Subject: Folding frame for six-rotor camera aircraft

Hello,

We supply parts to small firms that build camera aircraft. They fit their own motors, electronics and gimbals. They now ask us for a folding hexacopter frame kit of the 800 mm class, measured between opposite motors, for propellers of up to 15 inches. We expect to sell 2,000 a year.

Their aircraft fly at up to 7 kg. Each rotor gives up to 24 N, and we want twice that as a proof load. Pilots land badly: the frame must take twice the flying weight on one corner of the landing gear, and 50 N of drag along the ground. The bare frame should weigh no more than 1.6 kg.

The aircraft travels in a case of 600 x 500 x 420 mm inside, with motors and leads in place and propellers off. Folding must need no tools. A broken arm must be replaceable with hand tools. It works outdoors, from -10 to 40 °C, often on wet grass.

It has to accept:
- motors of 35 to 50 mm diameter and up to 40 mm tall, on four M3 screws on circles of 19 to 30 mm
- boards on M3 squares of 30.5 and 45 mm, and a battery on 20 mm straps, 12 N together
- gimbals that hang on two 12 mm rails at 155 mm centres, by hooks up to 24 mm across; gimbal and camera weigh 36 N and need 250 mm clear above the ground

We can pay 160 euros a kit, packed.

We assume you have what most makers of light aircraft hardware have: milling, turning, sheet metal, printing, moulding and assembly in house, and suppliers for carbon lay-up, forgings, castings, extrusions, springs, rubber, headed parts and coating.

Please send us a proposal.

Regards,
Purchasing

**Design reasoning**

**What the aircraft does to its frame**

Six rotors on an 800 mm circle stand 400 mm apart. A 15 inch propeller is 381 mm, so 19 mm would stay free between the tips of upright rotors. Four load cases size the frame:
- Proof thrust: 2 x 24 = 48 N up at one motor.
- Hard landing: 2 x 70 = 140 N up on one foot.
- Drifting landing: 50 N along one skid.
- Gimbal: 36 N on the rails.

**Folding six arms into the case**

1. *The arms fold down.* A side arm's nose reaches 306 mm from its pivot. Folded up from a pivot 314 mm above the ground, it would stand 620 mm high, and the case has 420 mm. Thrust would also pull on the lock: 48 x 262 / 24.5 = 513 N in a thumb screw. Plug-in arms would pack small, but every motor lead would need a connector. Folded down, the arms use the height that the gimbal needs anyway.

2. *The corner arms are shorter.* The side arms pivot 138 mm from the centre and the corner arms 175 mm, with tubes of 236 and 199 mm. A corner arm hangs plumb after 94 degrees, its nose 45 mm above the ground; with the long tube 8 mm would be left. The side arms stop at 80 degrees, where their pods lie on the landing gear. The body becomes about 261 x 325 mm, which gives the battery length. The spread arms rise 4 degrees.

3. *Thrust closes the hinge.* The pivot lies 4.5 mm above the bottom plate. The root's back face bears on an aluminium lock block about 31.6 mm higher. Proof thrust gives 48 x 262 / 31.6 = about 400 N there. A pivot at mid-height would leave 18.6 mm of lever and 675 N. The block's tenons lie in notches of the two cheeks: 400 / (2 x 4.8 x 1.5) = 28 MPa.

4. *One thumb screw locks each arm.* It only holds the arm up on the ground: 3 N at the motor gives 3 x 262 / 24.5 = 32 N. Its M4 thread enters the block by 5.3 mm, so under eight turns free it. A wave washer keeps the clamp tight as the nylon settles, and an O-ring keeps the washer on the stud. The loose knob is parked in its own block.

5. *Friction holds a folding arm.* Two acetal washers run on an M3 x 50 bolt. The lock nut takes up 0.2 mm of play and is nipped until the arm sinks slowly.

**Arms and body for 160 euros**

6. *Arm tubes are 25 x 0.5 mm aluminium 6061-T6.* Under proof thrust the stress at the root's mouth is 48 x 217.5 / 231 mm³ = 45 MPa. A carbon tube with a 1 mm wall weighs about 117 g a metre against 104 g here, and costs more. A 1 mm aluminium wall would add 184 g over arms and legs.

7. *Two plates, 35 mm apart, on cheeks.* The plates are 1.5 mm phenolic laminate. Carbon sheet is stiffer, but the price rules it out, and the cheeks load the plates mainly in their own planes. Twelve die-cast A380 truss cheeks and eleven bought posts join them. The cheeks come in two shapes, and at 16,000 and 8,000 a year a die for each costs less than milling from solid.

8. *One shell makes every pod.* Two like shells of glass-filled nylon close on the tube, so one mould makes 24,000 a year. Each has a 52 mm well for the motor. Four slots cover the 19 to 30 mm circles, and each faces a 7.4 mm window in the other shell, so motors are changed with the pod closed.

**Landing on one foot**

9. *Two fixed legs, splayed 25 degrees.* Retracting legs would clear the camera's view but need drives, mass and money. The skids stand 400 mm apart, and 288 mm stays free under the rail caps.

10. *Skids are 16 x 0.8 mm tube:* 140 x 141 / 138 mm³ = 143 MPa at the tee. The leg sees about 113 MPa at its socket (26,200 N mm / 231 mm³).

11. *The leg's moment goes to both plates.* 140 N acts 138 mm outside the leg's top, which is 19 N m, too much to leave to one thin sheet. The four side cheeks therefore have tails that reach in over the sockets. The foot also twists the leg by 9.7 N m. Four rivets take this in the tee and an M4 cross bolt in the socket.

**Gimbal, boards and leads**

12. *The rails hang 6 mm clear of the plate*, so hooks 24 mm across just touch it. With 18 N at mid-span a rail sees 18 x 242 / 4 / 50 = 22 MPa. The four hangers also stop the folded corner arms.

13. *Leads run inside.* They pass through the pod's window, the tube and a 22 mm way in the root, then under the lock block. Folding draws out about 25 mm, which the builder leaves as slack.

**Making the pieces**

- Plates: routed from sheet, with no tool to pay for.
- Cheeks: die-cast with 2 degrees of draft; seats faced, eyes reamed, edges tapped.
- Lock blocks: sawn from an extruded section, then milled and tapped.
- Roots, pods, sockets, tees, hangers and caps: moulded in PA6-GF30. Tube seats in roots, sockets and tees are bored afterwards and slit 0.5 mm wide, so the clamp ears meet before they are overstrained.
- Knobs: headed 304 studs with nylon wings moulded on.
- Thrust washers: moulded acetal. Feet: moulded EPDM.
- Tubes: sawn, drilled where needed, anodised.
- Bought: posts, screws, nuts, rivets, wave washers, O-rings and screw sleeves. The sleeves keep the screws tight where sockets and hangers lie under them.

**Putting it together**

1. Screw each pair of cheeks to its lock block; set these and the posts on the bottom plate.
2. Press sleeves into sockets and hangers and screw these on; slide in the rails and fit the caps.
3. Fit the top plate.
4. Join skid, leg and tee; clamp, rivet, push on the feet; then bolt and clamp the legs in their sockets. The bolt's nut is only run up, since a hard pull would flatten the tube.
5. Build each arm, set it between its cheeks, push in the bolt and nip the nut.
6. Fit the knobs.

To change an arm, the owner frees its leads, lifts out the knob and draws one bolt.

**Check against the brief**

- 800 mm class, 15 inch propellers: met. The arms' 4 degree rise tilts the rotors inward, which leaves about 16 mm between tips above 40 mm motors.
- Proof thrust: arm tube 45 MPa, lock notches 28 MPa; the whole arm is to be tested.
- Landing on one foot: to be tested. The side cheeks are the weak spot, at an estimated 150 MPa against a yield of 160 MPa. That leaves about 6%, so the braces of these cheeks must be thickened and worked out again before release.
- 50 N of drag: to be tested; the skid is held along its length by its clamp alone, and needs a rivet through the tee if it slips.
- Mass under 1.6 kg: to be weighed. I aimed at 1.2 kg; the estimate is 570 (arms) + 190 (plates) + 276 (cheeks, blocks, posts) + 275 (legs) + 70 (rails) = 1,381 g.
- Case: met, about 540 x 440 x 360 mm with 40 mm motors on top of the pods. A motor under a side pod would meet the leg before the arm is fully down.
- Folding without tools: met. Arm change with hand tools: met for the frame; how the leads end is the builder's choice.
- Motors, boards and straps: met, with 52 mm wells, slots for 19 to 30 mm circles, M3 holes on 30.5 and 45 mm squares and 70 mm strap slots. Rails: 155 mm centres met, but 24 mm hooks have nothing to spare under the plate: 12 - 24 / 2 = 0 mm. Hangers and sockets must carry the rails lower, by at least the tolerances.
- 250 mm clear for the gimbal: not shown under load. With no load on the feet there are 288 mm under the rail caps and 308 - 56 x cos 25° - 14.5 x sin 25° = about 251 mm under the leg sockets. Sockets 2 mm longer would grip the legs better, but reach down to 249 mm and miss by about 1 mm. That height is still to be measured with 7 kg on the feet, since rubber and legs give a little; if this and the tolerances take more than the 1 mm, the legs must be longer.
- Gimbal load: rails 22 MPa; the hangers are to be tested.
- Battery and boards, 12 N: to be tested on the bottom plate.
- Weather: to be tested from -10 to 40 °C, also with damp nylon, as heat and water soften the clamps. Blackened steel screws would rust first, so the screws and their nuts are A2 stainless steel; the aluminium round them needs watching for corrosion, and so do the rivets' steel mandrels, which must become aluminium if they rust.
- 2,000 a year: moulds and dies suit it.
- 160 euros: not costed; pieces, tools, assembly and packing have yet to be priced. Aluminium tube, phenolic plates, fixed legs and the shared pod shell serve it.

Still open: nothing senses an open lock, so the pilot must check six knobs. An arm left unlocked can sink with its propeller turning. Holding it without its knob is a need that this frame misses: before release each lock block needs a spring catch that holds the raised arm by itself and opens by hand. The model doesn't have it yet. Its shape and its strength against landing jolts have to be worked out, and it must be tried with a knob left open; it adds mass and cost. A corner arm dropped with a slack pivot nut may load its hanger to its limit; that blow has to be calculated, and the hanger's nose strengthened if it is too much. Phenolic is much weaker than carbon sheet, so its screw holes need watching in the tests, and their bearing stress a sum beforehand.

design.py (build123d, millimetres) builds the pieces and their assembly, and ends with product, the parts list, where each made piece names the folder of its shop programs. Its other words: bodies: what moves as one, the first standing still; joins: how the copies of a body hold; joints: a tree, each at 0 in the pose drawn; after: joints that move first; holds_by: the pair that keeps a setting, or hand, or load; stops: copies that meet at the end of a range; order: each copy with the way it comes from, and how far; show: about six seconds of the product at work; set: formed after fitting; comes_out: pulls right out; carries: the load of its use; yearly: how many are made in a year; spec: the ratings, loads, sizes and flows of such a product. Part 1 of 2:

FILE: design.py
"""Folding hexacopter frame kit, 800 mm: two plates on truss cheeks, six arms that fold down, two fixed legs."""
import functools
import math

from build123d import *


# ---------------------------------------------------------------- layout
ARMS = range(6)
ARM_STEP = 60
SIDE_ARMS = (0, 3)
CORNER_ARMS = (1, 2, 4, 5)
SIDE_PIVOT, CORNER_PIVOT = 138, 175  # from the centre; the body is longer than it is wide
DIHEDRAL = 4
PLATE_T, PLATE_GAP = 1.5, 35
BELLY = 308  # underside of the bottom plate
DECK = BELLY + PLATE_T
ROOF = DECK + PLATE_GAP + PLATE_T
PIVOT_UP = 4.5  # above the deck
AXIS_UP = 17  # from the pivot to the tube's axis
CORNER_FOLD, SIDE_FOLD = 90 + DIHEDRAL, 80  # corner arms hang plumb, side pods come to lie on the tees
DRAFT = 1

# ---------------------------------------------------------------- tubes
TUBE_D, TUBE_WALL = 25, 0.5  # arms and legs
SIDE_TUBE_L = 236
CORNER_TUBE_L = SIDE_TUBE_L - (CORNER_PIVOT - SIDE_PIVOT)
LEG_L, LEG_SPLAY = 290, 25
SKID_D, SKID_WALL, SKID_L, SKID_X = 16, 0.8, 334, 200
RAIL_D, RAIL_WALL, RAIL_L, RAIL_X = 12, 0.5, 274, 77.5  # standard gimbal rails, 12 mm at 155 mm centres
RAIL_DROP = 12  # of their axes under the plate: hooks and grommets to 24 mm across go round them
PEG_D, PEG_HOLE, PEG_IN = 3, 3.3, 2  # moulded pegs that keep a pod from turning
TUBE_PLAY = 0.1  # of a bored seat with two slits, before it is clamped
SOCKET_BORE, SKID_BORE = TUBE_D, SKID_D  # a seat with one slit is bored H7 at its tube's size, so that it grips before the slit shuts; the play comes off the tube

# ---------------------------------------------------------------- screws
# M2.5 screws are bought with a locking patch; those of the nylon clamps are tightened to 0.25 N m. Through bolts have nylon-insert nuts.
M25, M25_CLEAR, M25_PITCH = 2.5, 2.7, 0.45
M3, M3_CLEAR = 3, 3.2
M4, M4_CLOSE, M4_PITCH = 4, 4.1, 0.7
NUT_AF, NUT_H = 5, 2  # ISO 4032 M2.5
SEAT_Z, SEAT_AF, SEAT_H, SEAT_WELL = 2.7, 5.15, 2.1, 6.2  # a seat takes an M2.5 nut or a cap head alike
LUG_R, LUG_H = 4.3, SEAT_Z + SEAT_H
SPLIT = 0.2  # each half of a clamp stands this far off its middle plane, so that the screws squeeze the tube
EAR_Y, EAR_FOOT, EAR_RISE = 16.8, (5.4, 5.2), 3.2  # a clamp ear: its screw from the tube's axis, half width and depth of its foot, height of its gussets
LIMITER_D, LIMITER_L, LIMITER_HEAD, LIMITER_HOLE = 4, 4, (6, 0.5), 3.95  # where a cheek's screw also holds nylon, a headed sleeve keeps it tight
SLIT_W, SAW_D = 0.5, 100  # slits are sawn so narrow that the ears meet before they are overstrained

# ---------------------------------------------------------------- station: x outward from the pivot, heights above the deck
CHEEK_T, CHEEK_GAP = 5, 33
CHEEK_Y = (CHEEK_GAP + CHEEK_T) / 2
CHEEK_SCREWS = (-46.5, -11)
CHEEK_DRAFT, CHEEK_STOCK = 2, 0.5  # both seats of the casting are faced
CHEEK_THREAD, CHEEK_DRILL = 5.4, 6.6
TAIL_SCREW, TAIL_END, TAIL_CHORD, TAIL_BRACE = -81, -84, 2.4, 3.2  # a side cheek reaches in over the leg socket
TAIL_RISE, TAIL_R = (1, 32), 2.5  # heights of the long brace's upper edge at the tail's end and at the cheek's back: it aims at the foot of the tail's screw
GUSSET_X, GUSSET_R = -22.5, 2  # in a side cheek the brace under the lock block widens from the crossing up, against a leg's fore-and-aft moment
EYE_R = 5.3
CORNER_R = 1.1  # of the cheek's windows
CHEEK_BACK, CHEEK_WAIST, CHEEK_BOSS = -49.5, -46, 8.5
CHEEK_FRONT = [(-7.3, PLATE_GAP), (-6, 13.5)]
CHEEK_ARCH, CHEEK_HEEL = (-41.5, -16, 5), -7
TRUSS_X, TRUSS_Z, BRACE_W = (-43.3, -14.6), (7.2, 30.4), 1.9
CHEEK_SLOT = (3, 12, 27.5)  # width, from, to
CHEEK_PIP = (-6.7, 8.3, 3)
BLOCK_SCREW, BLOCK_BOSS_R = (-18.5, 31), 3.1
PLATE_END, PLATE_END_W = -7.5, 48
PAD_TOP, PAD_W, PAD_BACK, PAD_BEVEL, PAD_PLAY, PAD_T = 37.3, 30.4, -43, 8.5, 0.2, 1.6
BAR_X, BAR_LOW, BAR_WAIST = (-21.5, -15.5), 28.2, 13
NUT_BAR_X, NUT_BAR_LOW, NUT_BAR_W, NUT_BAR_R = -28.5, 31.3, 8, 5.5
TENON_LOW, TENON_L, TENON_PLAY = 33.5, 42.6, 0.3  # the lock block's ends lie in notches of the cheeks, and bear on their inner ends under thrust
BLOCK_THREAD, BLOCK_DRILL = 6.5, 8
KNOB_X = -24.5
EYE_BORE, KNUCKLE_BORE = 3.05, 5  # reamed, for the M3 pivot bolt and for the washers' sleeves
WASHER_D, WASHER_BORE, WASHER_T, WASHER_EDGE = 10.5, 3.1, 1.4, 0.3
WASHER_SLEEVE, WASHER_PLAY = (5.08, 4), 0.1  # the play lets the arm in; the pivot nut takes it up, and is nipped until the arm sinks slowly
POST_D = 5
EDGE_POSTS = [(0, -149), (-15.5, 161.5), (15.5, 161.5)]
WAIST_POST, LEG_POST = (58, 99.5), (50, 14.5)

# ---------------------------------------------------------------- plates: right halves, as x, y, corner radius
REAR_EDGE = [(0, 170, 70), (27, 163.5, 30), (49, 143, 12)]
WAIST_EDGE = [(103, 111, 25), (71, 50, 30)]
FRONT_EDGE = [(41, -141, 15), (0, -156, 30)]
PLATE_CORNER_R = 2
REAR_WINDOW = [(0, 159, 40), (18, 154, 4), (29, 129, 60), (48, 98, 5), (19, 76, 14), (18.5, 49, 3)]
CENTRE_WINDOW = (37, 74, 3)
STRAP_SLOT = (44, 8, 50.5)  # length, width, distance from the centre
FRONT_WINDOW = [(0, -85, 2), (9, -74, 2), (22, -85, 20), (35, -100, 4), (20, -116, 6)]
DROP_WINDOW = [(30.5, 5, 4), (39, 6, 4), (48, 22, 8), (44, 35, 5), (30.5, 34, 5)]
DIAMOND_WINDOW = [(0, -84, 4), (10, -79, 4), (37, -102, 4), (10, -127, 4), (0, -121, 4)]
WIRE_D, WIRE_HOLES = 18, [(63, 0), (51.5, 62), (51.5, -62)]
NOSE_HOLE = (-134, 14)
SPARE_HOLES = [(23.5, -74), (37, -74), (23.5, -121), (37, -121), (23.5, 153), (37, 146), (27, 55), (68, 24), (86, 24), (68, -24), (86, -24)]
TRAY_HOLES, TRAY_D = [(30, -79), (30, -124)], 5
VENT_L, VENT_W, VENT_X, VENT_Y, VENT_STEP, VENTS, VENT_ANGLE = 22, 5, 12, 76, 16, 5, 45
BOARD_SQUARES = {30.5: 45, 45: 0}  # M3 patterns of flight controllers and distribution boards, and the angle of a first hole
BATTERY_SLOT = (70, 5, 21)  # length, width, distance from the centre
WEDGE_WINDOW = [(0, -75, 3), (25, -50, 2.5)]
LEAD_SLOTS = [(12, 59, 14, 6, 90), (9, 151, 9, 6, 0)]  # x, y, length, width, angle
BAY_WINDOW = (-29, 28, 24, 4)  # between the cheeks: x, length, width, corner radius

# ---------------------------------------------------------------- arm root: x along the tube from the pivot, z from the tube's axis
ROOT_HALF, ROOT_DRAFT = 15.1, 0.5
ROOT_BACK, ROOT_TOP, ROOT_LOW = (-5.6, -5), 20.3, -19
ROOT_KNEE, ROOT_NECK, ROOT_END = 1, 30, 46.5
ROOT_BELLY = (14, -17)
KNUCKLE_R, KNUCKLE_HALF = 5, 14.9
ROOT_POCKET, ROOT_POCKET_END = [(7.6, -12), (13.4, -12), (13.4, -5)], 3.5  # cored from the back, between knuckle and barrel
BARREL_R, BEAD_R, BEAD_L = 14.2, 14.9, 4.5
FLANK_Z = (5, -7.5)  # where the side walls end at the neck
RIB_T, RIB_STEP, RIB_FLOOR = 1.5, 5.7, 8.5
TUBE_STOP, ROOT_BORE, WIRE_BORE = -2, TUBE_D + TUBE_PLAY, 22  # bored
ROOT_EAR, SLIT_FROM = 41, 24
RIVET_X, RIVET_BOSS, RIVET_HOLE = 35, 5.6, 2.6  # keeps the tube from turning
BLIND_RIVET_D = 2.4  # body diameter
BLIND_RIVET_GRIP = 2.3  # root and tube wall
BLIND_RIVET_HEAD = 5  # head diameter
BLIND_RIVET_RIM = 0.35  # thickness of the head's rim, over the sheet
BLIND_RIVET_CROWN = 1  # height of the head over the sheet
BLIND_RIVET_SINK = 0.0  # depth of the 120 degree countersink, 0 for a dome head
BLIND_RIVET_BULB = 3.5  # diameter of the set blind end
BLIND_RIVET_MANDREL = 1.55  # mandrel diameter
RIVET_SEAT = TUBE_D / 2 - TUBE_WALL + BLIND_RIVET_GRIP
HEEL_X, HEEL_Z, HEEL_W, HEEL_LEAN = (19, 23), -16.1, 18.6, 12  # a pad across the ribs, 21 mm from the pivot, on which a corner arm hangs
KNOB_HOLE = 5.5
TONGUE_T, TONGUE_R, TONGUE_RIM, TONGUE_HUB, TONGUE_POCKET = 4.2, 12.8, 1.5, 4.8, 2
SPOKES = (0, 60, 120)

# ---------------------------------------------------------------- knob: z from the collar's underside
WING = [(4.4, 1.1), (11.5, 3.5), (12, 8.8), (5, 11.7), (0, 9.9)]
WING_T, WING_EDGE, WING_HUB, WING_R = 4.2, 0.5, 5, 1.2
COLLAR_D, COLLAR_H = 7, WING[0][1]
SPADE_W, SPADE_T, SPADE_L, SPADE_HOLE = 6, 2.2, 7, 2  # the flat head turns with the wing, whose nylon runs through its hole
STUD_L, SHANK_L, SHANK_D = 10, 2, M4 - 0.65 * M4_PITCH
SPRING_D, SPRING_BORE, SPRING_T = 9, 4.3, 0.5  # DIN 137 M4 wave washer, pressed flat under the collar
KEEPER_BORE, KEEPER_CORD = 3.5, 0.8  # an O-ring in the stud's neck keeps the washer on a knob that is out
KNOB_ANGLES = (-15, 85, 48, 10, 87, -35)
KNOB_TURNS = 30

# ---------------------------------------------------------------- motor pod: x outward from the motor's axis
POD_ROWS = [(-68, 15.6, 15.8, 2, 8), (-52, 20.8, 19.3, 2, 14), (-36, 25.6, 22.7, 3, 20), (-20, 29.2, 26, 6, 26),
            (-4, 30.8, 28, 11, 28), (12, 30.3, 30, 13, 28), (28, 28.5, 30, 13, 28), (44, 25, 28, 13, 28)]  # x, half width, height, lean of the side, slope of the roof
POD_RIDGE, POD_WALL = 3, 1.2
SPINE_W, SPINE_TOP = 2.4, (17, 25.4)  # the raised ridge of the tail: its height at the collar and at the well
NOSE_TIP, NOSE_CORNER, NOSE_HORN, NOSE_RIDGE = 42, (23, 24.7), 19, 0.5
NOSE_CHEEK, NOSE_LEAN = (8, 30.4), 25  # where the side facet begins, and how it leans
WELL_R, WELL_FLOOR, FLOOR_T = 26, 5.8, 2  # takes motors of 35 to 50 mm
POD_TUBE_END, POD_COLLAR, POD_SOLID = -30, 2.2, (-13, 24)
POD_LUG, POD_SHOULDER, POD_NOSE_SCREW = (-59.5, 17.3), (-36, 20), 31.5
POD_PEG_X = -47
WINDOW_W, WINDOW_TOP = 12, 11.5
SHAFT_HOLE, MOTOR_SLOT = 9, (9.5, 15, 3.2)  # M3 motor patterns of 19, 25 and 30 mm
SLOT_ANGLE, ACCESS_W = 67.5, 7.4  # each slot faces a window of the other shell, which passes an M3 screw with its washer and the key
MOTOR_PAD_W, MOTOR_PAD_T = 9, 3.2  # under each slot the floor is thicker, out to the wall, and takes a 7 mm washer

# ---------------------------------------------------------------- landing gear
TEE_TOP, TEE_SHOULDER, TEE_TIP, TEE_STOP = 39, 3, (-6, 7), 10  # along the leg, from the skid's axis
TEE_BEAD, TEE_SLEEVE_R, TEE_SLEEVE_L = 2.5, 9.9, 46
TEE_EARS, TEE_WEB, TEE_SLIT_FROM = (13, 32), 1.6, 1.5  # slit down to the skid
TEE_RIVETS = [(x, angle) for x in (17, 30) for angle in (-40, -140)]  # along and round the leg, at the rear; they take its twist
FOOT_R, FOOT_AT, FOOT_GRIP = 13, 150, 0.6
FOOT_COLLAR, FOOT_NECK, FOOT_BELLY, FOOT_L = (10.6, 3.5), (9.9, 5), 14, 32
FOOT_TIP_R, FOOT_HOLLOW = 7, (3.5, 26)
LEG_RUN = (BELLY - FOOT_R) / math.cos(math.radians(LEG_SPLAY))  # from the skid's axis to the bottom plate
LEG_TOP_X = SKID_X - LEG_RUN * math.sin(math.radians(LEG_SPLAY))
SOCKET_SEAT = LEG_RUN - TEE_STOP - LEG_L
SOCKET_MOUTH, SOCKET_WALL, SOCKET_EAR, SOCKET_SAW = 56, 2, 50.5, (82, 35)  # the mouth stays more than 250 mm above the ground
FLANGE_X, FLANGE_W, FLANGE_T, FLANGE_STOCK = (45.5, 95.5), 45, LIMITER_L, 0.5
HEAD_W, HEAD_WALL, RAIL_PLAY = 34, 2.2, 0.2  # the socket's head, through which the rail runs
LEG_BOLT_AT, LEG_BOLT_SEAT, LEG_BOLT_BOSS = 8, 15, 9  # from the leg's top; it takes the twist of a landing on one foot in shear, and its lock nut is only run up to the boss
RAIL_Z = BELLY - RAIL_DROP
HANGER_Y, HANGER_SCREW, HANGER_WEB, HANGER_FOOT = 121, 9.5, 4, LIMITER_L
HANGER_WALL, HANGER_FLOOR, HANGER_BOSS_R, HANGER_CLEAR = 2, 3.5, 3.6, 0.6
NOSE_BLANK, NOSE_Y, WEDGE_SLOPE = 4, (-8, 4), (21, 14)  # a hanger's nose is the stop of the folded corner arm; its underside rises towards the two screws of the cheek
FOOT_ROOTS = [[(-37, -17.5)], [(-6.5, -11.5), (-14, -13)], [(-6.5, 0), (-9.5, -2)]]  # where each foot spreads into the wedge, on the station
CAP_W, CAP_EAR, CAP_WALL, CAP_PILOT = 6, 5.5, 1.8, 2.1  # the screws form their threads in the hanger's pilot holes


def tan(angle):
    return math.tan(math.radians(angle))


def turned(x, y, angle):
    return tuple(Vector(x, y).rotate(Axis.Z, angle))[:2]


def fourfold(x, y):
    return [(sx * x, sy * y) for sx in (1, -1) for sy in (1, -1)]


def twofold(points):
    return [(s * x, y) for x, y in points for s in (1, -1)]


def pivot_radius(arm):
    return SIDE_PIVOT if arm in SIDE_ARMS else CORNER_PIVOT


def on_station(arm, x, y):
    return turned(pivot_radius(arm) + x, y, ARM_STEP * arm)


def rounded(corners):
    """A face through corners (x, y, radius)."""
    with BuildSketch(mode=Mode.PRIVATE) as sketch:
        Polygon(*[c[:2] for c in corners], align=None)
        for x, y, radius in corners:
            if radius:
                fillet(sketch.vertices().sort_by_distance((x, y, 0))[0], radius)
    return sketch.sketch


def mirrored(half):
    """Corners of a right half, followed by those of the left."""
    return [*half, *[(-x, *rest) for x, *rest in reversed(half) if x]]


def taper(r, height, widen=DRAFT):
    """A drafted plug that stands on z = 0 and widens upward."""
    with BuildPart(mode=Mode.PRIVATE) as plug:
        Cone(r, r + height * tan(widen), height, align=(Align.CENTER, Align.CENTER, Align.MIN))
    return plug.part


@functools.cache
def screw_seat():
    """The room of a clamp screw above the middle plane: clearance hole, hexagon seat and the well over it."""
    with BuildPart(mode=Mode.PRIVATE) as seat:
        Cylinder(M25_CLEAR / 2, 2 * SEAT_Z)
        with BuildSketch(Plane.XY.offset(SEAT_Z)):
            RegularPolygon(SEAT_AF / 2, 6, major_radius=False)
        extrude(amount=SEAT_H)
        with Locations((0, 0, LUG_H)):
            add(taper(SEAT_WELL / 2, 22))
    return seat.part


@functools.cache
def ear():
    """Both halves of a clamp ear round the screw's axis, before it is slit: it widens and rises towards the barrel, which lies at -y."""
    half, deep = EAR_FOOT
    with BuildPart(mode=Mode.PRIVATE) as part:
        with BuildSketch():
            with BuildLine():
                tip = CenterArc((0, 0), LUG_R, 12, 156)
                Polyline(tip @ 1, (-half, -deep), (half, -deep), tip @ 0)
            make_face()
        extrude(amount=LUG_H + EAR_RISE, taper=2 * DRAFT)
        with BuildSketch(Plane.YZ):
            Polygon((LUG_R, LUG_H), (-1, LUG_H), (-deep, LUG_H + EAR_RISE), (-deep, 2 * LUG_H), (LUG_R, 2 * LUG_H), align=None)
        extrude(amount=half, both=True, mode=Mode.SUBTRACT)
        mirror(about=Plane.XY)
    return part.part


def ear_places(*along, sides=(0, 180)):
    """Ears beside a barrel that lies along X."""
    return [Rot(side, 0, 0) * Pos(x, EAR_Y, 0) for x in along for side in sides]


def both_seats():
    return screw_seat() + Rot(180, 0, 0) * screw_seat()


def saw_cut(x, y=0):
    """What the slitting saw takes when its centre has come to x, y."""
    with BuildPart(mode=Mode.PRIVATE) as cut:
        with Locations((x, y)):
            Cylinder(SAW_D / 2, SLIT_W)
    return cut.part


def tube_seat(floor, mouth, bore):
    """A seat along X with a lead-in; bore is its diameter at the floor and at the mouth."""
    with BuildPart(mode=Mode.PRIVATE) as seat:
        with BuildSketch():
            Polygon((floor, 0), (mouth, 0), (mouth, bore[1] / 2 + 0.4), (mouth - 0.6, bore[1] / 2), (floor, bore[0] / 2), align=None)
        revolve(axis=Axis.X)
    return seat.part


# ================================================================ centre body
POSTS = [*EDGE_POSTS, *fourfold(*WAIST_POST), *fourfold(*LEG_POST)]
CHEEK_HOLES = [on_station(k, x, s * CHEEK_Y) for k in ARMS for s in (1, -1) for x in CHEEK_SCREWS]
TAIL_HOLES = [on_station(k, TAIL_SCREW, s * CHEEK_Y) for k in SIDE_ARMS for s in (1, -1)]


def pad_corners(play, front):
    half, back = PAD_W / 2 + play, PAD_BACK - play
    return [(front, half), (back + PAD_BEVEL, half), (back, half - PAD_BEVEL), (back, PAD_BEVEL - half), (back + PAD_BEVEL, -half), (front, -half)]


def plate_outline(notched):
    """Both plates have this edge; the top one is notched for the lock blocks."""
    def end(arm):
        middle = pad_corners(PAD_PLAY, PLATE_END) if notched else []
        return [(*on_station(arm, x, y), PLATE_CORNER_R) for x, y in [(PLATE_END, PLATE_END_W / 2), *middle, (PLATE_END, -PLATE_END_W / 2)]]
    front_waist = [(x, -y, r) for x, y, r in reversed(WAIST_EDGE)]
    return rounded(mirrored([*REAR_EDGE, *end(1), *WAIST_EDGE, *end(0), *front_waist, *end(5), *FRONT_EDGE])[::-1])


def drop_windows():
    return [rounded([(sx * x, sy * y, r) for x, y, r in DROP_WINDOW][::sx * sy]) for sx, sy in fourfold(1, 1)]


def make_top_plate():
    with BuildPart() as plate:
        with BuildSketch():
            add(plate_outline(notched=True))
            add(rounded(mirrored(REAR_WINDOW)[::-1]), mode=Mode.SUBTRACT)
            add(rounded(mirrored(FRONT_WINDOW)[::-1]), mode=Mode.SUBTRACT)
            add(drop_windows(), mode=Mode.SUBTRACT)
            RectangleRounded(*CENTRE_WINDOW, mode=Mode.SUBTRACT)
            with Locations((0, -STRAP_SLOT[2])):
                SlotOverall(*STRAP_SLOT[:2], mode=Mode.SUBTRACT)
            with Locations(*twofold(WIRE_HOLES)):
                Circle(WIRE_D / 2, mode=Mode.SUBTRACT)
            with Locations((0, NOSE_HOLE[0])):
                Circle(NOSE_HOLE[1] / 2, mode=Mode.SUBTRACT)
            with Locations(*POSTS, *CHEEK_HOLES, *twofold(SPARE_HOLES)):
                Circle(M25_CLEAR / 2, mode=Mode.SUBTRACT)
        extrude(amount=PLATE_T, dir=(0, 0, 1))
    return plate.part


def make_bottom_plate():
    with BuildPart() as plate:
        with BuildSketch():
            add(plate_outline(notched=False))
            add(rounded(mirrored(DIAMOND_WINDOW)[::-1]), mode=Mode.SUBTRACT)
            add(rounded(mirrored(WEDGE_WINDOW)), mode=Mode.SUBTRACT)
            add(drop_windows(), mode=Mode.SUBTRACT)
            for x, y, length, width, angle in LEAD_SLOTS:
                with Locations(*twofold([(x, y)])):
                    SlotOverall(length, width, rotation=angle, mode=Mode.SUBTRACT)
            with Locations(*twofold([(BATTERY_SLOT[2], 0)])):
                SlotOverall(*BATTERY_SLOT[:2], rotation=90, mode=Mode.SUBTRACT)
            for side in (1, -1):  # herringbone vents
                with Locations(*[(side * VENT_X, VENT_Y + k * VENT_STEP) for k in range(VENTS)]):
                    SlotOverall(VENT_L, VENT_W, rotation=side * VENT_ANGLE, mode=Mode.SUBTRACT)
            with Locations(*twofold(WIRE_HOLES[1:])):
                Circle(WIRE_D / 2, mode=Mode.SUBTRACT)
            with Locations((0, NOSE_HOLE[0])):
                Circle(NOSE_HOLE[1] / 2, mode=Mode.SUBTRACT)
            with Locations(*[Location(on_station(k, BAY_WINDOW[0], 0), ARM_STEP * k) for k in ARMS]):
                RectangleRounded(*BAY_WINDOW[1:], mode=Mode.SUBTRACT)
            with Locations(*twofold(TRAY_HOLES)):
                Circle(TRAY_D / 2, mode=Mode.SUBTRACT)
            for square, angle in BOARD_SQUARES.items():
                with PolarLocations(square / math.sqrt(2), 4, angle):
                    Circle(M3_CLEAR / 2, mode=Mode.SUBTRACT)
            with Locations(*POSTS, *CHEEK_HOLES, *TAIL_HOLES, *twofold(SPARE_HOLES[:4])):
                Circle(M25_CLEAR / 2, mode=Mode.SUBTRACT)
        extrude(amount=PLATE_T, dir=(0, 0, 1))
    return plate.part


CHEEK_HIGH = PLATE_GAP - CHEEK_BOSS
CHEEK_HOLLOW = [(CHEEK_BACK, CHEEK_HIGH, CORNER_R), (CHEEK_WAIST, CHEEK_HIGH - 2, CORNER_R), (CHEEK_WAIST, CHEEK_BOSS + 2, CORNER_R), (CHEEK_BACK, CHEEK_BOSS, CORNER_R)]
NOTCH_X = (NUT_BAR_X, BAR_X[1] + TENON_PLAY)


def tail_edge(height):
    """x of the upper edge of a side cheek's long brace."""
    return TAIL_END + (CHEEK_BACK - TAIL_END) * (height - TAIL_RISE[0]) / (TAIL_RISE[1] - TAIL_RISE[0])


def cheek_outline(tail):
    a, b, rise = CHEEK_ARCH
    low, top, r = -CHEEK_STOCK, PLATE_GAP + CHEEK_STOCK, CORNER_R
    brace = [(CHEEK_BACK, TAIL_RISE[1], r), *[(x, CHEEK_BOSS, TAIL_R) for x in (tail_edge(CHEEK_BOSS), TAIL_END)], (TAIL_END, low, 0)]
    back = brace if tail else [*CHEEK_HOLLOW, (CHEEK_BACK, low, 0)]
    with BuildSketch(mode=Mode.PRIVATE) as sketch:
        add(rounded([(a, low, 0), (a, rise, 2), (b, rise, 2), (b, low, 0), (CHEEK_HEEL, low, 0), (0, PIVOT_UP, 0),
                     (*CHEEK_FRONT[1], 0), (CHEEK_FRONT[0][0], top, 0), (CHEEK_BACK, top, 0), *back]))
        with BuildLine():  # the eye
            eye = CenterArc((0, PIVOT_UP), EYE_R, -87, 148)
            Polyline(eye @ 1, CHEEK_FRONT[1], (CHEEK_HEEL, low), eye @ 0)
        make_face()
        fillet(sketch.vertices().sort_by_distance((*CHEEK_FRONT[1], 0))[0], r)
    return sketch.sketch


def cheek_windows(tail):
    """Four triangles between the crossed braces, the slot beside them, the pip by the eye, and the window in the tail."""
    (x0, x1), (z0, z1) = TRUSS_X, TRUSS_Z
    run, rise = x1 - x0, z1 - z0
    with BuildSketch(mode=Mode.PRIVATE) as sketch:
        Polygon((x0, z0), (x1, z0), (x1, z1), (x0, z1), align=None)
        with Locations((x0 + run / 2, z0 + rise / 2)):
            for side in (1, -1):
                Rectangle(2 * run, BRACE_W, rotation=side * math.degrees(math.atan2(rise, run)), mode=Mode.SUBTRACT)
        if tail:
            Polygon((x0 + run / 2, z0 + rise / 2), (x1, z1), (GUSSET_X, z1), align=None, mode=Mode.SUBTRACT)
            fillet(sketch.vertices().sort_by_distance((GUSSET_X, z1, 0))[1:], CORNER_R)
            fillet(sketch.vertices().sort_by_distance((GUSSET_X, z1, 0))[0], GUSSET_R)
        else:
            with Locations(BLOCK_SCREW):
                Circle(BLOCK_BOSS_R, mode=Mode.SUBTRACT)
            fillet(sketch.vertices(), CORNER_R)
        with Locations((CHEEK_SCREWS[1], sum(CHEEK_SLOT[1:]) / 2)):
            RectangleRounded(CHEEK_SLOT[0], CHEEK_SLOT[2] - CHEEK_SLOT[1], CORNER_R)
        with Locations(CHEEK_PIP[:2]):
            Circle(CHEEK_PIP[2] / 2)
        if tail:
            peak = CHEEK_HIGH + 1
            add(rounded([(tail_edge(TAIL_CHORD + TAIL_BRACE), TAIL_CHORD, CORNER_R), (CHEEK_BACK, TAIL_CHORD, CORNER_R), *CHEEK_HOLLOW[:0:-1],
                         (tail_edge(peak + TAIL_BRACE), peak, TAIL_R)]))
    return sketch.sketch


def cheek_casting(tail):
    with BuildPart() as cheek:
        for way in (1, -1):
            extrude(cheek_outline(tail), CHEEK_T / 2, dir=(0, 0, way), taper=CHEEK_DRAFT)
        for way in (1, -1):
            extrude(Pos(0, 0, way * CHEEK_T / 2) * cheek_windows(tail), CHEEK_T / 2, dir=(0, 0, -way), taper=2 * CHEEK_DRAFT, mode=Mode.SUBTRACT)
    return cheek.part


def foot_screws(tail):
    return (TAIL_SCREW, *CHEEK_SCREWS) if tail else CHEEK_SCREWS


def make_cheek(tail=False):
    with BuildPart() as cheek:
        add(cheek_casting(tail))
        with BuildSketch():  # the faced seats and the lock block's notch
            with Locations((CHEEK_HEEL, 0)):
                Rectangle(-TAIL_END, 2 * CHEEK_STOCK, align=(Align.MAX, Align.MAX))
            with Locations((0, PLATE_GAP)):
                Rectangle(-TAIL_END, 2 * CHEEK_STOCK, align=(Align.MAX, Align.MIN))
            with Locations((NOTCH_X[0], TENON_LOW)):
                Rectangle(NOTCH_X[1] - NOTCH_X[0], PLATE_GAP - TENON_LOW, align=(Align.MIN, Align.MIN))
        extrude(amount=CHEEK_T, both=True, mode=Mode.SUBTRACT)
        for at, d in (((0, PIVOT_UP), EYE_BORE), (BLOCK_SCREW, M25_CLEAR)):
            with Locations(at):
                Cylinder(d / 2, CHEEK_T, mode=Mode.SUBTRACT)
        for along, height, way in ((foot_screws(tail), 0, 90), (CHEEK_SCREWS, PLATE_GAP, -90)):  # M2.5 for the plates
            with Locations(*[Location((x, height, 0), (way, 0, 0)) for x in along]):
                add(tapped(M25, M25_PITCH, CHEEK_THREAD, CHEEK_DRILL), mode=Mode.SUBTRACT)
    return cheek.part


def make_side_cheek():
    """Its tail takes the leg's moment, and passes it to both plates in their own planes."""
    return make_cheek(tail=True)


@functools.cache
def tapped(d, pitch, thread, drill):
    """A blind tapped hole from z = 0 down, with the drill's point."""
    core = (d - pitch) / 2
    with BuildPart(mode=Mode.PRIVATE) as hole:
        with BuildSketch(Plane.XZ):
            Polygon((0, 0), (0, -drill - core * tan(31)), (core, -drill), (core, -thread), (d / 2, -thread), (d / 2, 0), align=None)
        revolve(axis=Axis.Z)
    return hole.part


ARM_FRAME = Pos(0, 0, PIVOT_UP) * Rot(0, -DIHEDRAL, 0) * Pos(0, 0, AXIS_UP)  # the arm on its station
PAD_FRAME = ARM_FRAME.inverse() * Pos(KNOB_X, 0, PAD_TOP)  # the lock's seat, seen from the arm


def root_back(z):
    """x of the root's back face at a height above the tube's axis."""
    return ROOT_BACK[1] + (ROOT_BACK[0] - ROOT_BACK[1]) * (z + AXIS_UP) / (ROOT_TOP + AXIS_UP)


def block_front(height):
    """x of the lock block's end, on which the root's back face bears under thrust."""
    low, high = [(ARM_FRAME * Pos(root_back(z), 0, z)).position for z in (0, ROOT_TOP)]
    return low.X + (high.X - low.X) * (height - low.Z) / (high.Z - low.Z)


def block_section():
    """The extruded section of the lock block, as x and height."""
    return [(PAD_BACK, PAD_TOP), (PAD_BACK, PAD_TOP - PAD_T), (NUT_BAR_X, PAD_TOP - PAD_T), (NUT_BAR_X, NUT_BAR_LOW), (BAR_X[0], NUT_BAR_LOW),
            (BAR_X[0], BAR_LOW), (BAR_X[1], BAR_LOW), (BAR_X[1], PLATE_GAP), (block_front(PLATE_GAP), PLATE_GAP), (block_front(PAD_TOP), PAD_TOP)]


def block_underside():
    """What stays of the lock block below its tenons: the bar between the cheeks, and the boss of the knob's thread."""
    half = [(BAR_X[1] + 1, CHEEK_GAP / 2, 0), (BAR_X[0], CHEEK_GAP / 2, 0), (BAR_X[0], NUT_BAR_W / 2, NUT_BAR_R), (NUT_BAR_X - 1, NUT_BAR_W / 2, 0)]
    return rounded([*half, *[(x, -y, r) for x, y, r in reversed(half)]])


def make_lock_block():
    with BuildPart() as block:
        with BuildSketch(Plane.XZ):
            Polygon(*block_section(), align=None)
        extrude(amount=TENON_L / 2, both=True)
        with BuildSketch(Plane.XY.offset(TENON_LOW)):  # its shoulders set the gap between the cheeks
            Rectangle(4 * -PAD_BACK, 2 * CHEEK_GAP)
            add(block_underside(), mode=Mode.SUBTRACT)
        extrude(amount=-TENON_LOW, mode=Mode.SUBTRACT)
        with Locations((KNOB_X, 0, NUT_BAR_LOW)):
            Box(-PAD_BACK, BAR_WAIST, PLATE_GAP, align=(Align.CENTER, Align.CENTER, Align.MAX), mode=Mode.SUBTRACT)
        with BuildSketch(Plane.XY.offset(PLATE_GAP)):  # the pad stands up through the top plate
            Rectangle(4 * -PAD_BACK, 2 * CHEEK_GAP)
            add(rounded([(x, y, PLATE_CORNER_R if x else 0) for x, y in pad_corners(0, 0)]), mode=Mode.SUBTRACT)
        extrude(amount=PAD_TOP, mode=Mode.SUBTRACT)
        with Locations((KNOB_X, 0, PAD_TOP)):
            Cylinder(M4 / 2, 2 * (PAD_TOP - BAR_LOW), mode=Mode.SUBTRACT)
        with Locations(*[Location((BLOCK_SCREW[0], s * CHEEK_GAP / 2, BLOCK_SCREW[1]), (-s * 90, 0, 0)) for s in (1, -1)]):
            add(tapped(M25, M25_PITCH, BLOCK_THREAD, BLOCK_DRILL), mode=Mode.SUBTRACT)
    return block.part


def make_thrust_washer():
    """Its sleeve is pressed into the root's knuckle, and runs on the pivot bolt."""
    bore, rim, sleeve, length, edge = WASHER_BORE / 2, WASHER_D / 2, WASHER_SLEEVE[0] / 2, WASHER_SLEEVE[1], WASHER_EDGE
    with BuildPart() as washer:
        with BuildSketch(Plane.XZ):
            Polygon((bore, -length), (sleeve - edge, -length), (sleeve, edge - length), (sleeve, 0), (rim, 0), (rim, WASHER_T - edge), (rim - edge, WASHER_T),
                    (bore + edge, WASHER_T), (bore, WASHER_T - edge), align=None)
        revolve(axis=Axis.Z)
    return washer.part


# ================================================================ arm
def root_section(x, top, low):
    """The root across the tube at x; top and low give its height at each rib."""
    ribs = [(k - 1.5) * RIB_STEP for k in range(4)]
    side = lambda z: ROOT_HALF - abs(z) * tan(ROOT_DRAFT)
    up, down = top(ROOT_HALF), low(ROOT_HALF)
    points = [(ROOT_HALF, 0), (side(up), up), *[(y, top(y)) for y in ribs[::-1]], (-side(up), up),
              (-ROOT_HALF, 0), (-side(down), down), *[(y, low(y)) for y in ribs], (side(down), down)]
    return Face(Wire.make_polygon([(x, y, z) for y, z in points]))


def root_bore(bore):
    """What the side core and the boring bar leave: tube seat and wire way."""
    with BuildPart(mode=Mode.PRIVATE) as room:
        add(tube_seat(TUBE_STOP, ROOT_END, bore))
        with BuildSketch():
            back = ROOT_BACK[0] - 1
            Polygon((back, 0), (TUBE_STOP, 0), (TUBE_STOP, WIRE_BORE / 2), (back, WIRE_BORE / 2 - 0.1), align=None)
        revolve(axis=Axis.X)
    return room.part


HEEL_FRAME = Pos(sum(HEEL_X) / 2, 0, HEEL_Z) * Rot(0, -HEEL_LEAN, 0)  # the heel's face; z points into the root


def tongue():
    """The ribbed tongue, which lies on the lock block at the dihedral angle."""
    centre, half = PAD_FRAME.position, ROOT_HALF - ROOT_TOP * tan(ROOT_DRAFT) - 0.2
    front = ROOT_BACK[1] + 0.8
    with BuildSketch(mode=Mode.PRIVATE) as plan:
        with BuildLine():
            tip = CenterArc((centre.X, 0), TONGUE_R, 96, 168)
            Polyline(tip @ 1, (front, -half), (front, half), tip @ 0)
        make_face()
    with BuildSketch(mode=Mode.PRIVATE) as pockets:
        with Locations((centre.X, 0)):
            Circle(TONGUE_R - TONGUE_RIM)
            Circle(TONGUE_HUB, mode=Mode.SUBTRACT)
            for angle in SPOKES:
                Rectangle(2 * TONGUE_R, RIB_T, rotation=angle, mode=Mode.SUBTRACT)
        for s in (1, -1):
            Polygon(*[(front - 1.6, s * (half - TONGUE_RIM)), (centre.X + 6.5, s * (TONGUE_R - 0.7)), (front - 1.6, s * 4)][::s], align=None)
        fillet(pockets.vertices(), 0.6)
    with BuildPart(mode=Mode.PRIVATE) as part:
        extrude(Pos(0, 0, AXIS_UP - 3) * plan.sketch, 12, dir=(0, 0, 1), taper=DRAFT)
        split(bisect_by=Plane(PAD_FRAME), keep=Keep.TOP)
        split(bisect_by=Plane(PAD_FRAME).offset(TONGUE_T), keep=Keep.BOTTOM)
        extrude(Pos(0, 0, centre.Z + TONGUE_T - TONGUE_POCKET) * pockets.sketch, TONGUE_T, dir=(0, 0, 1), mode=Mode.SUBTRACT)
    return part.part


def root_pockets():
    with BuildPart(mode=Mode.PRIVATE) as pockets:
        for s in (1, -1):
            with BuildSketch(Plane.YZ.offset(ROOT_BACK[0] - 1)):
                add(rounded([(s * y, z, 0.8) for y, z in ROOT_POCKET][::s]))
            extrude(amount=ROOT_POCKET_END - ROOT_BACK[0] + 1, taper=DRAFT)
    return pockets.part


def root_moulding(bore):
    barrel = lambda y, flank: flank if abs(y) == ROOT_HALF else math.copysign(math.sqrt(BARREL_R ** 2 - y ** 2) - 0.3, flank)
    with BuildPart(mode=Mode.PRIVATE) as slots:  # between the ribs, above and below the barrel
        for way, start in ((1, TUBE_STOP - 1), (-1, KNUCKLE_R + 0.5)):  # below, they stop short of the solid knuckle
            with BuildSketch(Plane.XY.offset(way * RIB_FLOOR)):
                with Locations((start, 0)), GridLocations(0, RIB_STEP, 1, 5):
                    Rectangle(ROOT_NECK + 2 - start, RIB_STEP - RIB_T - 0.2, align=(Align.MIN, Align.CENTER))
            extrude(amount=ROOT_TOP, dir=(0, 0, way), taper=-ROOT_DRAFT)
    with BuildPart() as root:
        neck = [lambda y, flank=flank: barrel(y, flank) for flank in FLANK_Z]
        share = (ROOT_BELLY[0] - ROOT_KNEE) / (ROOT_NECK - ROOT_KNEE)
        loft([*[root_section(x, lambda y: ROOT_TOP, lambda y: ROOT_LOW) for x in (ROOT_BACK[0], ROOT_KNEE)],
              root_section(ROOT_BELLY[0], lambda y: ROOT_TOP + share * (neck[0](y) - ROOT_TOP), lambda y: ROOT_BELLY[1]),
              root_section(ROOT_NECK, *neck)], ruled=True)
        with BuildSketch(Plane.XZ):  # knuckle
            with BuildLine():
                arc = CenterArc((0, -AXIS_UP), KNUCKLE_R, 185, 170)
                Polyline(arc @ 1, (KNUCKLE_R + 0.2, 3 - AXIS_UP), (-KNUCKLE_R - 1, 3 - AXIS_UP), arc @ 0)
            make_face()
        extrude(amount=KNUCKLE_HALF, both=True)
        add(slots.part, mode=Mode.SUBTRACT)
        with BuildSketch(Plane.XY.offset(-RIB_FLOOR + 0.5)):
            with Locations((sum(HEEL_X) / 2, 0)):
                Rectangle(HEEL_X[1] - HEEL_X[0], HEEL_W)
        add(split(extrude(amount=HEEL_Z, taper=DRAFT, mode=Mode.PRIVATE), Plane(HEEL_FRAME), mode=Mode.PRIVATE))
        with BuildSketch():  # barrel and bead
            Polygon((ROOT_BACK[0], 0), (ROOT_END, 0), (ROOT_END, BEAD_R), (ROOT_END - BEAD_L, BEAD_R), (ROOT_END - BEAD_L - 0.7, BARREL_R), (ROOT_BACK[0], BARREL_R), align=None)
        revolve(axis=Axis.X)
        with Locations(*ear_places(ROOT_EAR)):
            add(ear())
        with Locations((RIVET_X, 0, RIVET_SEAT)):
            Cylinder(RIVET_BOSS / 2, 1, align=(Align.CENTER, Align.CENTER, Align.MAX))
        split(bisect_by=Plane((ROOT_BACK[1], 0, -AXIS_UP), z_dir=(ROOT_TOP + AXIS_UP, 0, ROOT_BACK[1] - ROOT_BACK[0])), keep=Keep.TOP)
        add(tongue())
        with Locations(*ear_places(ROOT_EAR)):
            add(both_seats(), mode=Mode.SUBTRACT)
        with Locations((RIVET_X, 0, RIVET_SEAT)):
            Cylinder(RIVET_HOLE / 2, 4 * BLIND_RIVET_GRIP, mode=Mode.SUBTRACT)
        add([root_bore(bore), root_pockets()], mode=Mode.SUBTRACT)
    return root.part


def make_arm_root():
    with BuildPart() as root:
        add(root_moulding((ROOT_BORE, ROOT_BORE)))
        with Locations((0, 0, -AXIS_UP)):
            Cylinder(KNUCKLE_BORE / 2, CHEEK_GAP, rotation=(90, 0, 0), mode=Mode.SUBTRACT)
        with Locations(PAD_FRAME):
            Cylinder(KNOB_HOLE / 2, 3 * TONGUE_T, mode=Mode.SUBTRACT)
        add(saw_cut(SLIT_FROM + SAW_D / 2), mode=Mode.SUBTRACT)
    return root.part


def make_knob_stud():
    r, shank = M4 / 2, SHANK_D / 2
    with BuildPart() as stud:
        with BuildSketch(Plane.XZ):
            Polygon((0, -STUD_L), (r - 0.5, -STUD_L), (r, 0.5 - STUD_L), (r, -SHANK_L), (shank, -SHANK_L), (shank, 0), (COLLAR_D / 2, 0),
                    (COLLAR_D / 2, COLLAR_H), (0, COLLAR_H), align=None)
        revolve(axis=Axis.Z)
        with BuildSketch(Plane.XY.offset(COLLAR_H)):
            Rectangle(SPADE_W, SPADE_T)
        extrude(amount=SPADE_L)
        with Locations((0, 0, COLLAR_H + SPADE_L / 2)):
            Cylinder(SPADE_HOLE / 2, SPADE_T, rotation=(90, 0, 0), mode=Mode.SUBTRACT)
    return stud.part


def make_knob_wing():
    """It lies in XY, with the stud along Y."""
    with BuildPart() as wing:
        extrude(rounded([(x, y, WING_R) for x, y in mirrored(WING)]), WING_T / 2, both=True)
        chamfer(wing.edges().filter_by(Axis.Z, reverse=True), WING_EDGE)
        with BuildSketch():
            top = WING[-1][1] - 0.4
            Polygon((0, COLLAR_H), (WING_HUB / 2, COLLAR_H), (WING_HUB / 2, top - 1.5), (WING_T / 2 - 0.8, top), (0, top), align=None)
        revolve(axis=Axis.Y)
        add(make_knob_stud(), rotation=(-90, 0, 0), mode=Mode.SUBTRACT)
    return wing.part


def pod_section(row, inset):
    """A pointed arch with a narrow ridge, inset from the outer skin."""
    x, half, height, lean, roof = row
    half, height, foot = half - 1.04 * inset, height - 1.08 * inset, -1 if inset else SPLIT
    flank = [(half, foot), (half - 0.52 * height * tan(lean), 0.52 * height), (0.55 * half, height - 0.5 * half * tan(roof)), (POD_RIDGE / 2, height)]
    right, left = [[Vector(x, s * y, z) for y, z in flank] for s in (1, -1)]
    return Face(Wire([Edge.make_bezier(*right), Edge.make_line(right[-1], left[-1]), Edge.make_bezier(*left[::-1]), Edge.make_line(left[0], right[0])]))


@functools.cache
def pod_skin(inset=0):
    """Half a pod as one solid: a swelling tail, and a nose of four facets with a narrow ridge between them."""
    tip, horn = Vector(NOSE_TIP, 0, 0), Vector(WELL_R, 0, NOSE_HORN)
    planes = [Plane(tip, z_dir=(NOSE_HORN, 0, NOSE_TIP - WELL_R)).offset(-NOSE_RIDGE)]
    for s in (1, -1):
        corner, cheek = [Vector(x, s * y, 0) for x, y in (NOSE_CORNER, NOSE_CHEEK)]
        planes.append(Plane(tip, z_dir=s * (corner - tip).cross(horn - tip)))
        planes.append(Plane(corner, z_dir=s * (cheek - corner).cross(Vector(0, 0, 1)).normalized() + Vector(0, 0, tan(NOSE_LEAN))))
    with BuildPart(mode=Mode.PRIVATE) as skin:
        loft([pod_section(row, inset) for row in POD_ROWS])
        for plane in planes:
            split(bisect_by=plane.offset(-inset), keep=Keep.BOTTOM)
    return skin.part


POD_SCREWS = [*[(x, s * y) for x, y in (POD_LUG, POD_SHOULDER) for s in (1, -1)], (POD_NOSE_SCREW, 0)]


def pod_well(wall=0, floor=WELL_FLOOR):
    return Pos(0, 0, floor) * taper(WELL_R + wall, 30)


def pod_window():
    with BuildPart(mode=Mode.PRIVATE) as window:
        with BuildSketch(Plane.XY.offset(WINDOW_TOP)):
            with Locations((-WELL_R - 1.5, 0)):
                Rectangle(7, WINDOW_W)
        extrude(amount=WINDOW_TOP, dir=(0, 0, -1), taper=-DRAFT)
        add(taper(WELL_R - WELL_FLOOR * tan(DRAFT), 30), mode=Mode.SUBTRACT)
    return window.part


def pod_spine():
    collar, (low, high) = POD_ROWS[0][0] + 0.3, SPINE_TOP
    with BuildPart(mode=Mode.PRIVATE) as spine:
        with BuildSketch(Plane.XY.offset(low - 3)):
            with Locations((collar, 0)):
                Rectangle(-collar - WELL_R + 2, SPINE_W, align=(Align.MIN, Align.CENTER))
        extrude(amount=high - low + 4, taper=DRAFT)
        split(bisect_by=Plane((collar, 0, low), z_dir=(low - high, 0, -collar - WELL_R)), keep=Keep.BOTTOM)
    return spine.part


def make_pod_shell():
    under = WELL_FLOOR - FLOOR_T
    with BuildPart(mode=Mode.PRIVATE) as room:
        add(pod_skin(POD_WALL))
        split(bisect_by=Plane((POD_ROWS[0][0] + POD_COLLAR, 0, 0), z_dir=(1, 0, -tan(DRAFT))), keep=Keep.TOP)
        with BuildSketch(Plane.XZ):  # beside the well the wall is solid
            Polygon((POD_SOLID[0], under), (POD_SOLID[1], under), (POD_SOLID[1] + 1, 40), (POD_SOLID[0] - 1, 40), align=None)
            for x in (POD_LUG[0], POD_PEG_X, POD_SHOULDER[0]):  # saddle ribs
                Polygon((x - 0.45, -2), (x + 0.45, -2), (x + 0.75, 30), (x - 0.75, 30), align=None)
        extrude(amount=40, both=True, mode=Mode.SUBTRACT)
        add(pod_well(POD_WALL, under), mode=Mode.SUBTRACT)
        with BuildSketch(Plane.XY.offset(WELL_FLOOR - MOTOR_PAD_T)):
            with PolarLocations(MOTOR_SLOT[0] - MOTOR_PAD_W / 2 + 1, 4, SLOT_ANGLE):
                RectangleRounded(WELL_R - MOTOR_SLOT[0] + MOTOR_PAD_W / 2, MOTOR_PAD_W, 2, align=(Align.MIN, Align.CENTER))
        extrude(amount=MOTOR_PAD_T - FLOOR_T / 2, mode=Mode.SUBTRACT)
        with Locations(*[(x, y, -2) for x, y in POD_SCREWS]):
            add(taper(SEAT_WELL / 2 + 1, 30), mode=Mode.SUBTRACT)
    with BuildPart() as shell:
        add(pod_skin())
        with Locations(*[(x, y, SPLIT) for x, y in POD_SCREWS[:2]]):
            add(taper(LUG_R, LUG_H - SPLIT, -2 * DRAFT))
        add(pod_spine())
        add(room.part, mode=Mode.SUBTRACT)
        with Locations(POD_SCREWS[-1]):  # the shells meet under the nose screw
            add(taper(SEAT_WELL / 2, 2 * SPLIT))
        with BuildSketch(Plane.YZ.offset(POD_TUBE_END - 1)):
            Circle(TUBE_D / 2)
        extrude(amount=POD_ROWS[0][0] - POD_TUBE_END, mode=Mode.SUBTRACT)
        with Locations((POD_PEG_X, 0, TUBE_D / 2 - PEG_IN)):
            add(taper(PEG_D / 2 - 0.05, 9))
        add(pod_well(), mode=Mode.SUBTRACT)
        add(pod_window(), mode=Mode.SUBTRACT)
        with BuildSketch():
            Circle(SHAFT_HOLE / 2)
            for angle, width in ((SLOT_ANGLE, MOTOR_SLOT[2]), (-SLOT_ANGLE, ACCESS_W)):
                with PolarLocations(sum(MOTOR_SLOT[:2]) / 2, 4, angle):
                    SlotCenterToCenter(MOTOR_SLOT[1] - MOTOR_SLOT[0], width)
        extrude(amount=WELL_FLOOR, mode=Mode.SUBTRACT)
        with Locations(*POD_SCREWS):
            add(screw_seat(), mode=Mode.SUBTRACT)
    return shell.part


def tube(d, wall, length, holes=()):
    """A tube along X from 0; each hole goes through one wall: x, angle about X from the top, diameter."""
    with BuildPart() as part:
        with BuildSketch(Plane.YZ):
            Circle(d / 2)
            Circle(d / 2 - wall, mode=Mode.SUBTRACT)
        extrude(amount=length)
        for x, angle, hole in holes:
            with Locations(Rot(angle, 0, 0) * Pos(x, 0, d / 2)):
                Cylinder(hole / 2, d / 2, mode=Mode.SUBTRACT)
    return part.part


def arm_holes(length):
    """For the root's rivet and the pod's two pegs."""
    return [(RIVET_X - TUBE_STOP, 0, RIVET_HOLE), *[(length - POD_TUBE_END + POD_PEG_X, angle, PEG_HOLE) for angle in (0, 180)]]


def make_side_arm_tube():
    return tube(TUBE_D, TUBE_WALL, SIDE_TUBE_L, arm_holes(SIDE_TUBE_L))


def make_corner_arm_tube():
    return tube(TUBE_D, TUBE_WALL, CORNER_TUBE_L, arm_holes(CORNER_TUBE_L))


# ================================================================ landing gear and gimbal rails
LEG_HOLES = [*[(x - TEE_STOP, angle, RIVET_HOLE) for x, angle in TEE_RIVETS], *[(LEG_L - LEG_BOLT_AT, angle, M4_CLOSE) for angle in (90, -90)]]
TEE_RIVET_SEATS = [Rot(angle, 0, 0) * Pos(x, 0, RIVET_SEAT) for x, angle in TEE_RIVETS]


def make_leg_tube():
    return tube(TUBE_D, TUBE_WALL, LEG_L, LEG_HOLES)


def make_skid_tube():
    return tube(SKID_D, SKID_WALL, SKID_L)


def make_gimbal_rail():
    return tube(RAIL_D, RAIL_WALL, RAIL_L)


def tee_room(bore):
    """The leg's seat with its shoulder, and the hollow on each side of the skid's sleeve."""
    inner, floor = TUBE_D / 2 - 1, TEE_SHOULDER + 1
    with BuildPart(mode=Mode.PRIVATE) as room:
        with BuildSketch():
            Polygon((floor, 0), (TEE_STOP, 0), (TEE_STOP, inner), (floor, inner - 0.1), align=None)
        revolve(axis=Axis.X)
        Cylinder(TEE_SLEEVE_R - 0.3, TEE_SLEEVE_L, rotation=(90, 0, 0), mode=Mode.SUBTRACT)
        add(tube_seat(TEE_STOP, TEE_TOP, bore))
    return room.part

def skid_seats(bore):
    """The skid's seat from each end to the middle."""
    return [Rot(0, 0, side) * tube_seat(0, TEE_SLEEVE_L / 2, bore) for side in (90, -90)]


def tee_moulding(leg_bore, skid_bore):
    """The leg runs along X and the skid along Y."""
    with BuildPart() as tee:
        with BuildSketch():
            Polygon((TEE_TIP[0], 0), (TEE_TOP, 0), (TEE_TOP, BEAD_R), (TEE_TOP - TEE_BEAD, BEAD_R), (TEE_TOP - TEE_BEAD - 0.7, BARREL_R), (TEE_SHOULDER, BARREL_R), TEE_TIP, align=None)
        revolve(axis=Axis.X)
        Cylinder(TEE_SLEEVE_R, TEE_SLEEVE_L, rotation=(90, 0, 0))
        with BuildSketch():
            with Locations((TEE_EARS[1] / 2, 0)):
                Rectangle(TEE_EARS[1], 2 * EAR_Y)
        extrude(amount=TEE_WEB, both=True)
        with Locations(*ear_places(*TEE_EARS)):
            add(ear())
        with Locations(*TEE_RIVET_SEATS):
            Cone(RIVET_BOSS / 2 + 1, RIVET_BOSS / 2, 1, align=(Align.CENTER, Align.CENTER, Align.MAX))
        with Locations(*ear_places(*TEE_EARS)):
            add(both_seats(), mode=Mode.SUBTRACT)
        add([tee_room(leg_bore), *skid_seats(skid_bore)], mode=Mode.SUBTRACT)
    return tee.part


def make_skid_tee():
    with BuildPart() as tee:
        add(tee_moulding((ROOT_BORE, ROOT_BORE), (SKID_BORE, SKID_BORE)))
        with Locations(*TEE_RIVET_SEATS):
            Cylinder(RIVET_HOLE / 2, 3 * BLIND_RIVET_GRIP, mode=Mode.SUBTRACT)
        add(saw_cut(TEE_SLIT_FROM + SAW_D / 2), mode=Mode.SUBTRACT)
    return tee.part


def on_socket(x, z):
    """A place of the frame in the leg socket's sketch, whose leg runs along +X."""
    return turned(x - LEG_TOP_X, z - BELLY, 90 - LEG_SPLAY)


SOCKET_DOWN = (*turned(0, -1, 90 - LEG_SPLAY), 0)
SOCKET_SCREWS = [(x, s * y) for x, y in (LEG_POST, TAIL_HOLES[0], CHEEK_HOLES[0]) for s in (1, -1)]


def flange_planes(height):
    """A plane at each of the flange's screws, looking down."""
    return [Plane((*on_socket(x, height), y), z_dir=SOCKET_DOWN) for x, y in SOCKET_SCREWS]


def socket_bore(bore):
    """The leg's seat, and above its shoulder the hollow through which the rail runs."""
    inner = TUBE_D / 2 - 1
    with BuildPart(mode=Mode.PRIVATE) as room:
        with BuildSketch():
            Polygon((-TUBE_D / 2, 0), (SOCKET_SEAT, 0), (SOCKET_SEAT, inner), (-TUBE_D / 2, inner - 0.4), align=None)
        revolve(axis=Axis.X)
        split(bisect_by=Plane((0, 0, 0), z_dir=SOCKET_DOWN).offset(SOCKET_WALL), keep=Keep.TOP)
        add(tube_seat(SOCKET_SEAT, SOCKET_MOUTH, bore))
    return room.part


def rail_arch(half, top, corner=0):
    """A U round the rail, in the socket's sketch."""
    return rounded([(*on_socket(RAIL_X + s * half, z), r) for s, z, r in ((1, top, corner), (-1, top, corner), (-1, RAIL_Z - half, half - 0.2), (1, RAIL_Z - half, half - 0.2))])


def socket_moulding(bore):
    """The leg runs along X, the rail along Z: the barrel goes up to the flange, and a head round the rail braces it."""
    r, low, top, window = TUBE_D / 2 + SOCKET_WALL, BELLY - FLANGE_T, BELLY + FLANGE_STOCK, RAIL_D / 2 + RAIL_PLAY
    with BuildPart() as socket:
        with BuildSketch():
            Polygon((-r, 0), (SOCKET_MOUTH, 0), (SOCKET_MOUTH, r), (-r, r), align=None)
        revolve(axis=Axis.X)
        split(bisect_by=Plane((0, 0, 0), z_dir=SOCKET_DOWN).offset(1), keep=Keep.TOP)
        with BuildSketch():
            Polygon(*[on_socket(*p) for p in ((FLANGE_X[0], low), (FLANGE_X[1], low), (FLANGE_X[1], top), (FLANGE_X[0], top))], align=None)
        extrude(amount=FLANGE_W / 2, both=True, taper=ROOT_DRAFT)
        with BuildSketch(*flange_planes(low)):  # level lands for the sleeves' heads
            Circle(LIMITER_HEAD[0] / 2 + 0.2)
        extrude(amount=-1)
        with BuildSketch():
            add(rail_arch(window + HEAD_WALL, low + 1))
        extrude(amount=HEAD_W / 2, both=True, taper=DRAFT)
        with Locations((SOCKET_SEAT + LEG_BOLT_AT, 0)):
            for side in ((0, 0, 0), (180, 0, 0)):
                add(taper(LEG_BOLT_BOSS / 2, LEG_BOLT_SEAT, -DRAFT), rotation=side)
        with Locations(*ear_places(SOCKET_EAR, sides=[0])):
            add(ear())
            add(both_seats(), mode=Mode.SUBTRACT)
        with BuildSketch():
            add(rail_arch(window, low - 0.2, HEAD_WALL))
        extrude(amount=HEAD_W / 2 + 1, both=True, taper=-ROOT_DRAFT, mode=Mode.SUBTRACT)
        add(socket_bore(bore), mode=Mode.SUBTRACT)
    return socket.part


def make_leg_socket():
    with BuildPart() as socket:
        add(socket_moulding((SOCKET_BORE, SOCKET_BORE)))
        split(bisect_by=Plane((0, 0, 0), z_dir=SOCKET_DOWN), keep=Keep.TOP)  # the flange is faced flat
        with BuildSketch(*flange_planes(BELLY)):
            Circle(LIMITER_HOLE / 2)
        extrude(amount=FLANGE_T, mode=Mode.SUBTRACT)
        with Locations((SOCKET_SEAT + LEG_BOLT_AT, 0)):
            Cylinder(M4_CLOSE / 2, 2 * LEG_BOLT_SEAT, mode=Mode.SUBTRACT)
        add(saw_cut(*SOCKET_SAW), mode=Mode.SUBTRACT)
    return socket.part


def make_foot():
    """An acorn with a collar; the skid enters at z = 0."""
    bore, depth = (SKID_D - FOOT_GRIP) / 2, SKID_L / 2 - FOOT_AT
    with BuildPart() as foot:
        with BuildSketch(Plane.XZ):
            with BuildLine():
                Polyline((0, FOOT_HOLLOW[1]), FOOT_HOLLOW, (bore - 1, depth), (bore, depth), (bore, 0.5), (bore + 0.5, 0), (FOOT_COLLAR[0] - 0.5, 0), (FOOT_COLLAR[0], 0.5), FOOT_COLLAR, FOOT_NECK)
                tip = CenterArc((0, FOOT_L - FOOT_TIP_R), FOOT_TIP_R, 90, -48)
                belly = ThreePointArc(FOOT_NECK, (FOOT_R, FOOT_BELLY), (FOOT_R - 2.2, FOOT_BELLY + 8))
                TangentArc(belly @ 1, tip @ 1, tangent=belly % 1)
                Line((0, FOOT_L), (0, FOOT_HOLLOW[1]))
            make_face()
        revolve(axis=Axis.Z)
    return foot.part


HANGER_STATION = Pos(-RAIL_X, -HANGER_Y, DECK - RAIL_Z) * Rot(0, 0, ARM_STEP) * Pos(CORNER_PIVOT, 0, 0)  # the rear right station, seen from its hanger
FOLDED_HEEL = HANGER_STATION * Pos(0, 0, PIVOT_UP) * Rot(0, CORNER_FOLD, 0) * Pos(0, 0, -PIVOT_UP) * ARM_FRAME * HEEL_FRAME


def on_hanger(x, y):
    """A place of the station in the hanger's sketch."""
    return tuple((HANGER_STATION * Pos(x, y)).position)[:2]


HANGER_FEET = [on_hanger(CHEEK_SCREWS[0], -CHEEK_Y), on_hanger(CHEEK_SCREWS[1], -CHEEK_Y), on_hanger(CHEEK_SCREWS[1], CHEEK_Y)]
NOSE_FOOT = (FOLDED_HEEL * Pos((HEEL_X[1] - HEEL_X[0]) / 2 + 0.5, 0, 0)).position  # lower edge of the stop
WEDGE_SIDE = RAIL_D / 2 + HANGER_CLEAR
WEDGE_FLOOR = Plane(NOSE_FOOT, z_dir=(-tan(WEDGE_SLOPE[0]), tan(WEDGE_SLOPE[1]), 1))


def rail_seat():
    with BuildPart(mode=Mode.PRIVATE) as seat:
        Cylinder(RAIL_D / 2, 2 * CAP_W, rotation=(90, 0, 0))
    return seat.part


def hanger_pocket():
    """Cores the wedge from the plate's side."""
    side = WEDGE_SIDE + HANGER_WALL
    with BuildPart(mode=Mode.PRIVATE) as pocket:
        with BuildSketch(Plane.XY.offset(RAIL_DROP + 1)):
            add(rounded([(side, HANGER_BOSS_R, 0.7), (side + 3, HANGER_BOSS_R, 0.7), (*on_hanger(CHEEK_SCREWS[1] + 2.5, -CHEEK_Y + HANGER_BOSS_R + 3), 1.5), (side, on_hanger(-3.5, 2)[1], 0.9)]))
        extrude(amount=-2 * RAIL_DROP, taper=DRAFT)
        split(bisect_by=WEDGE_FLOOR.offset(HANGER_FLOOR), keep=Keep.TOP)
    return pocket.part
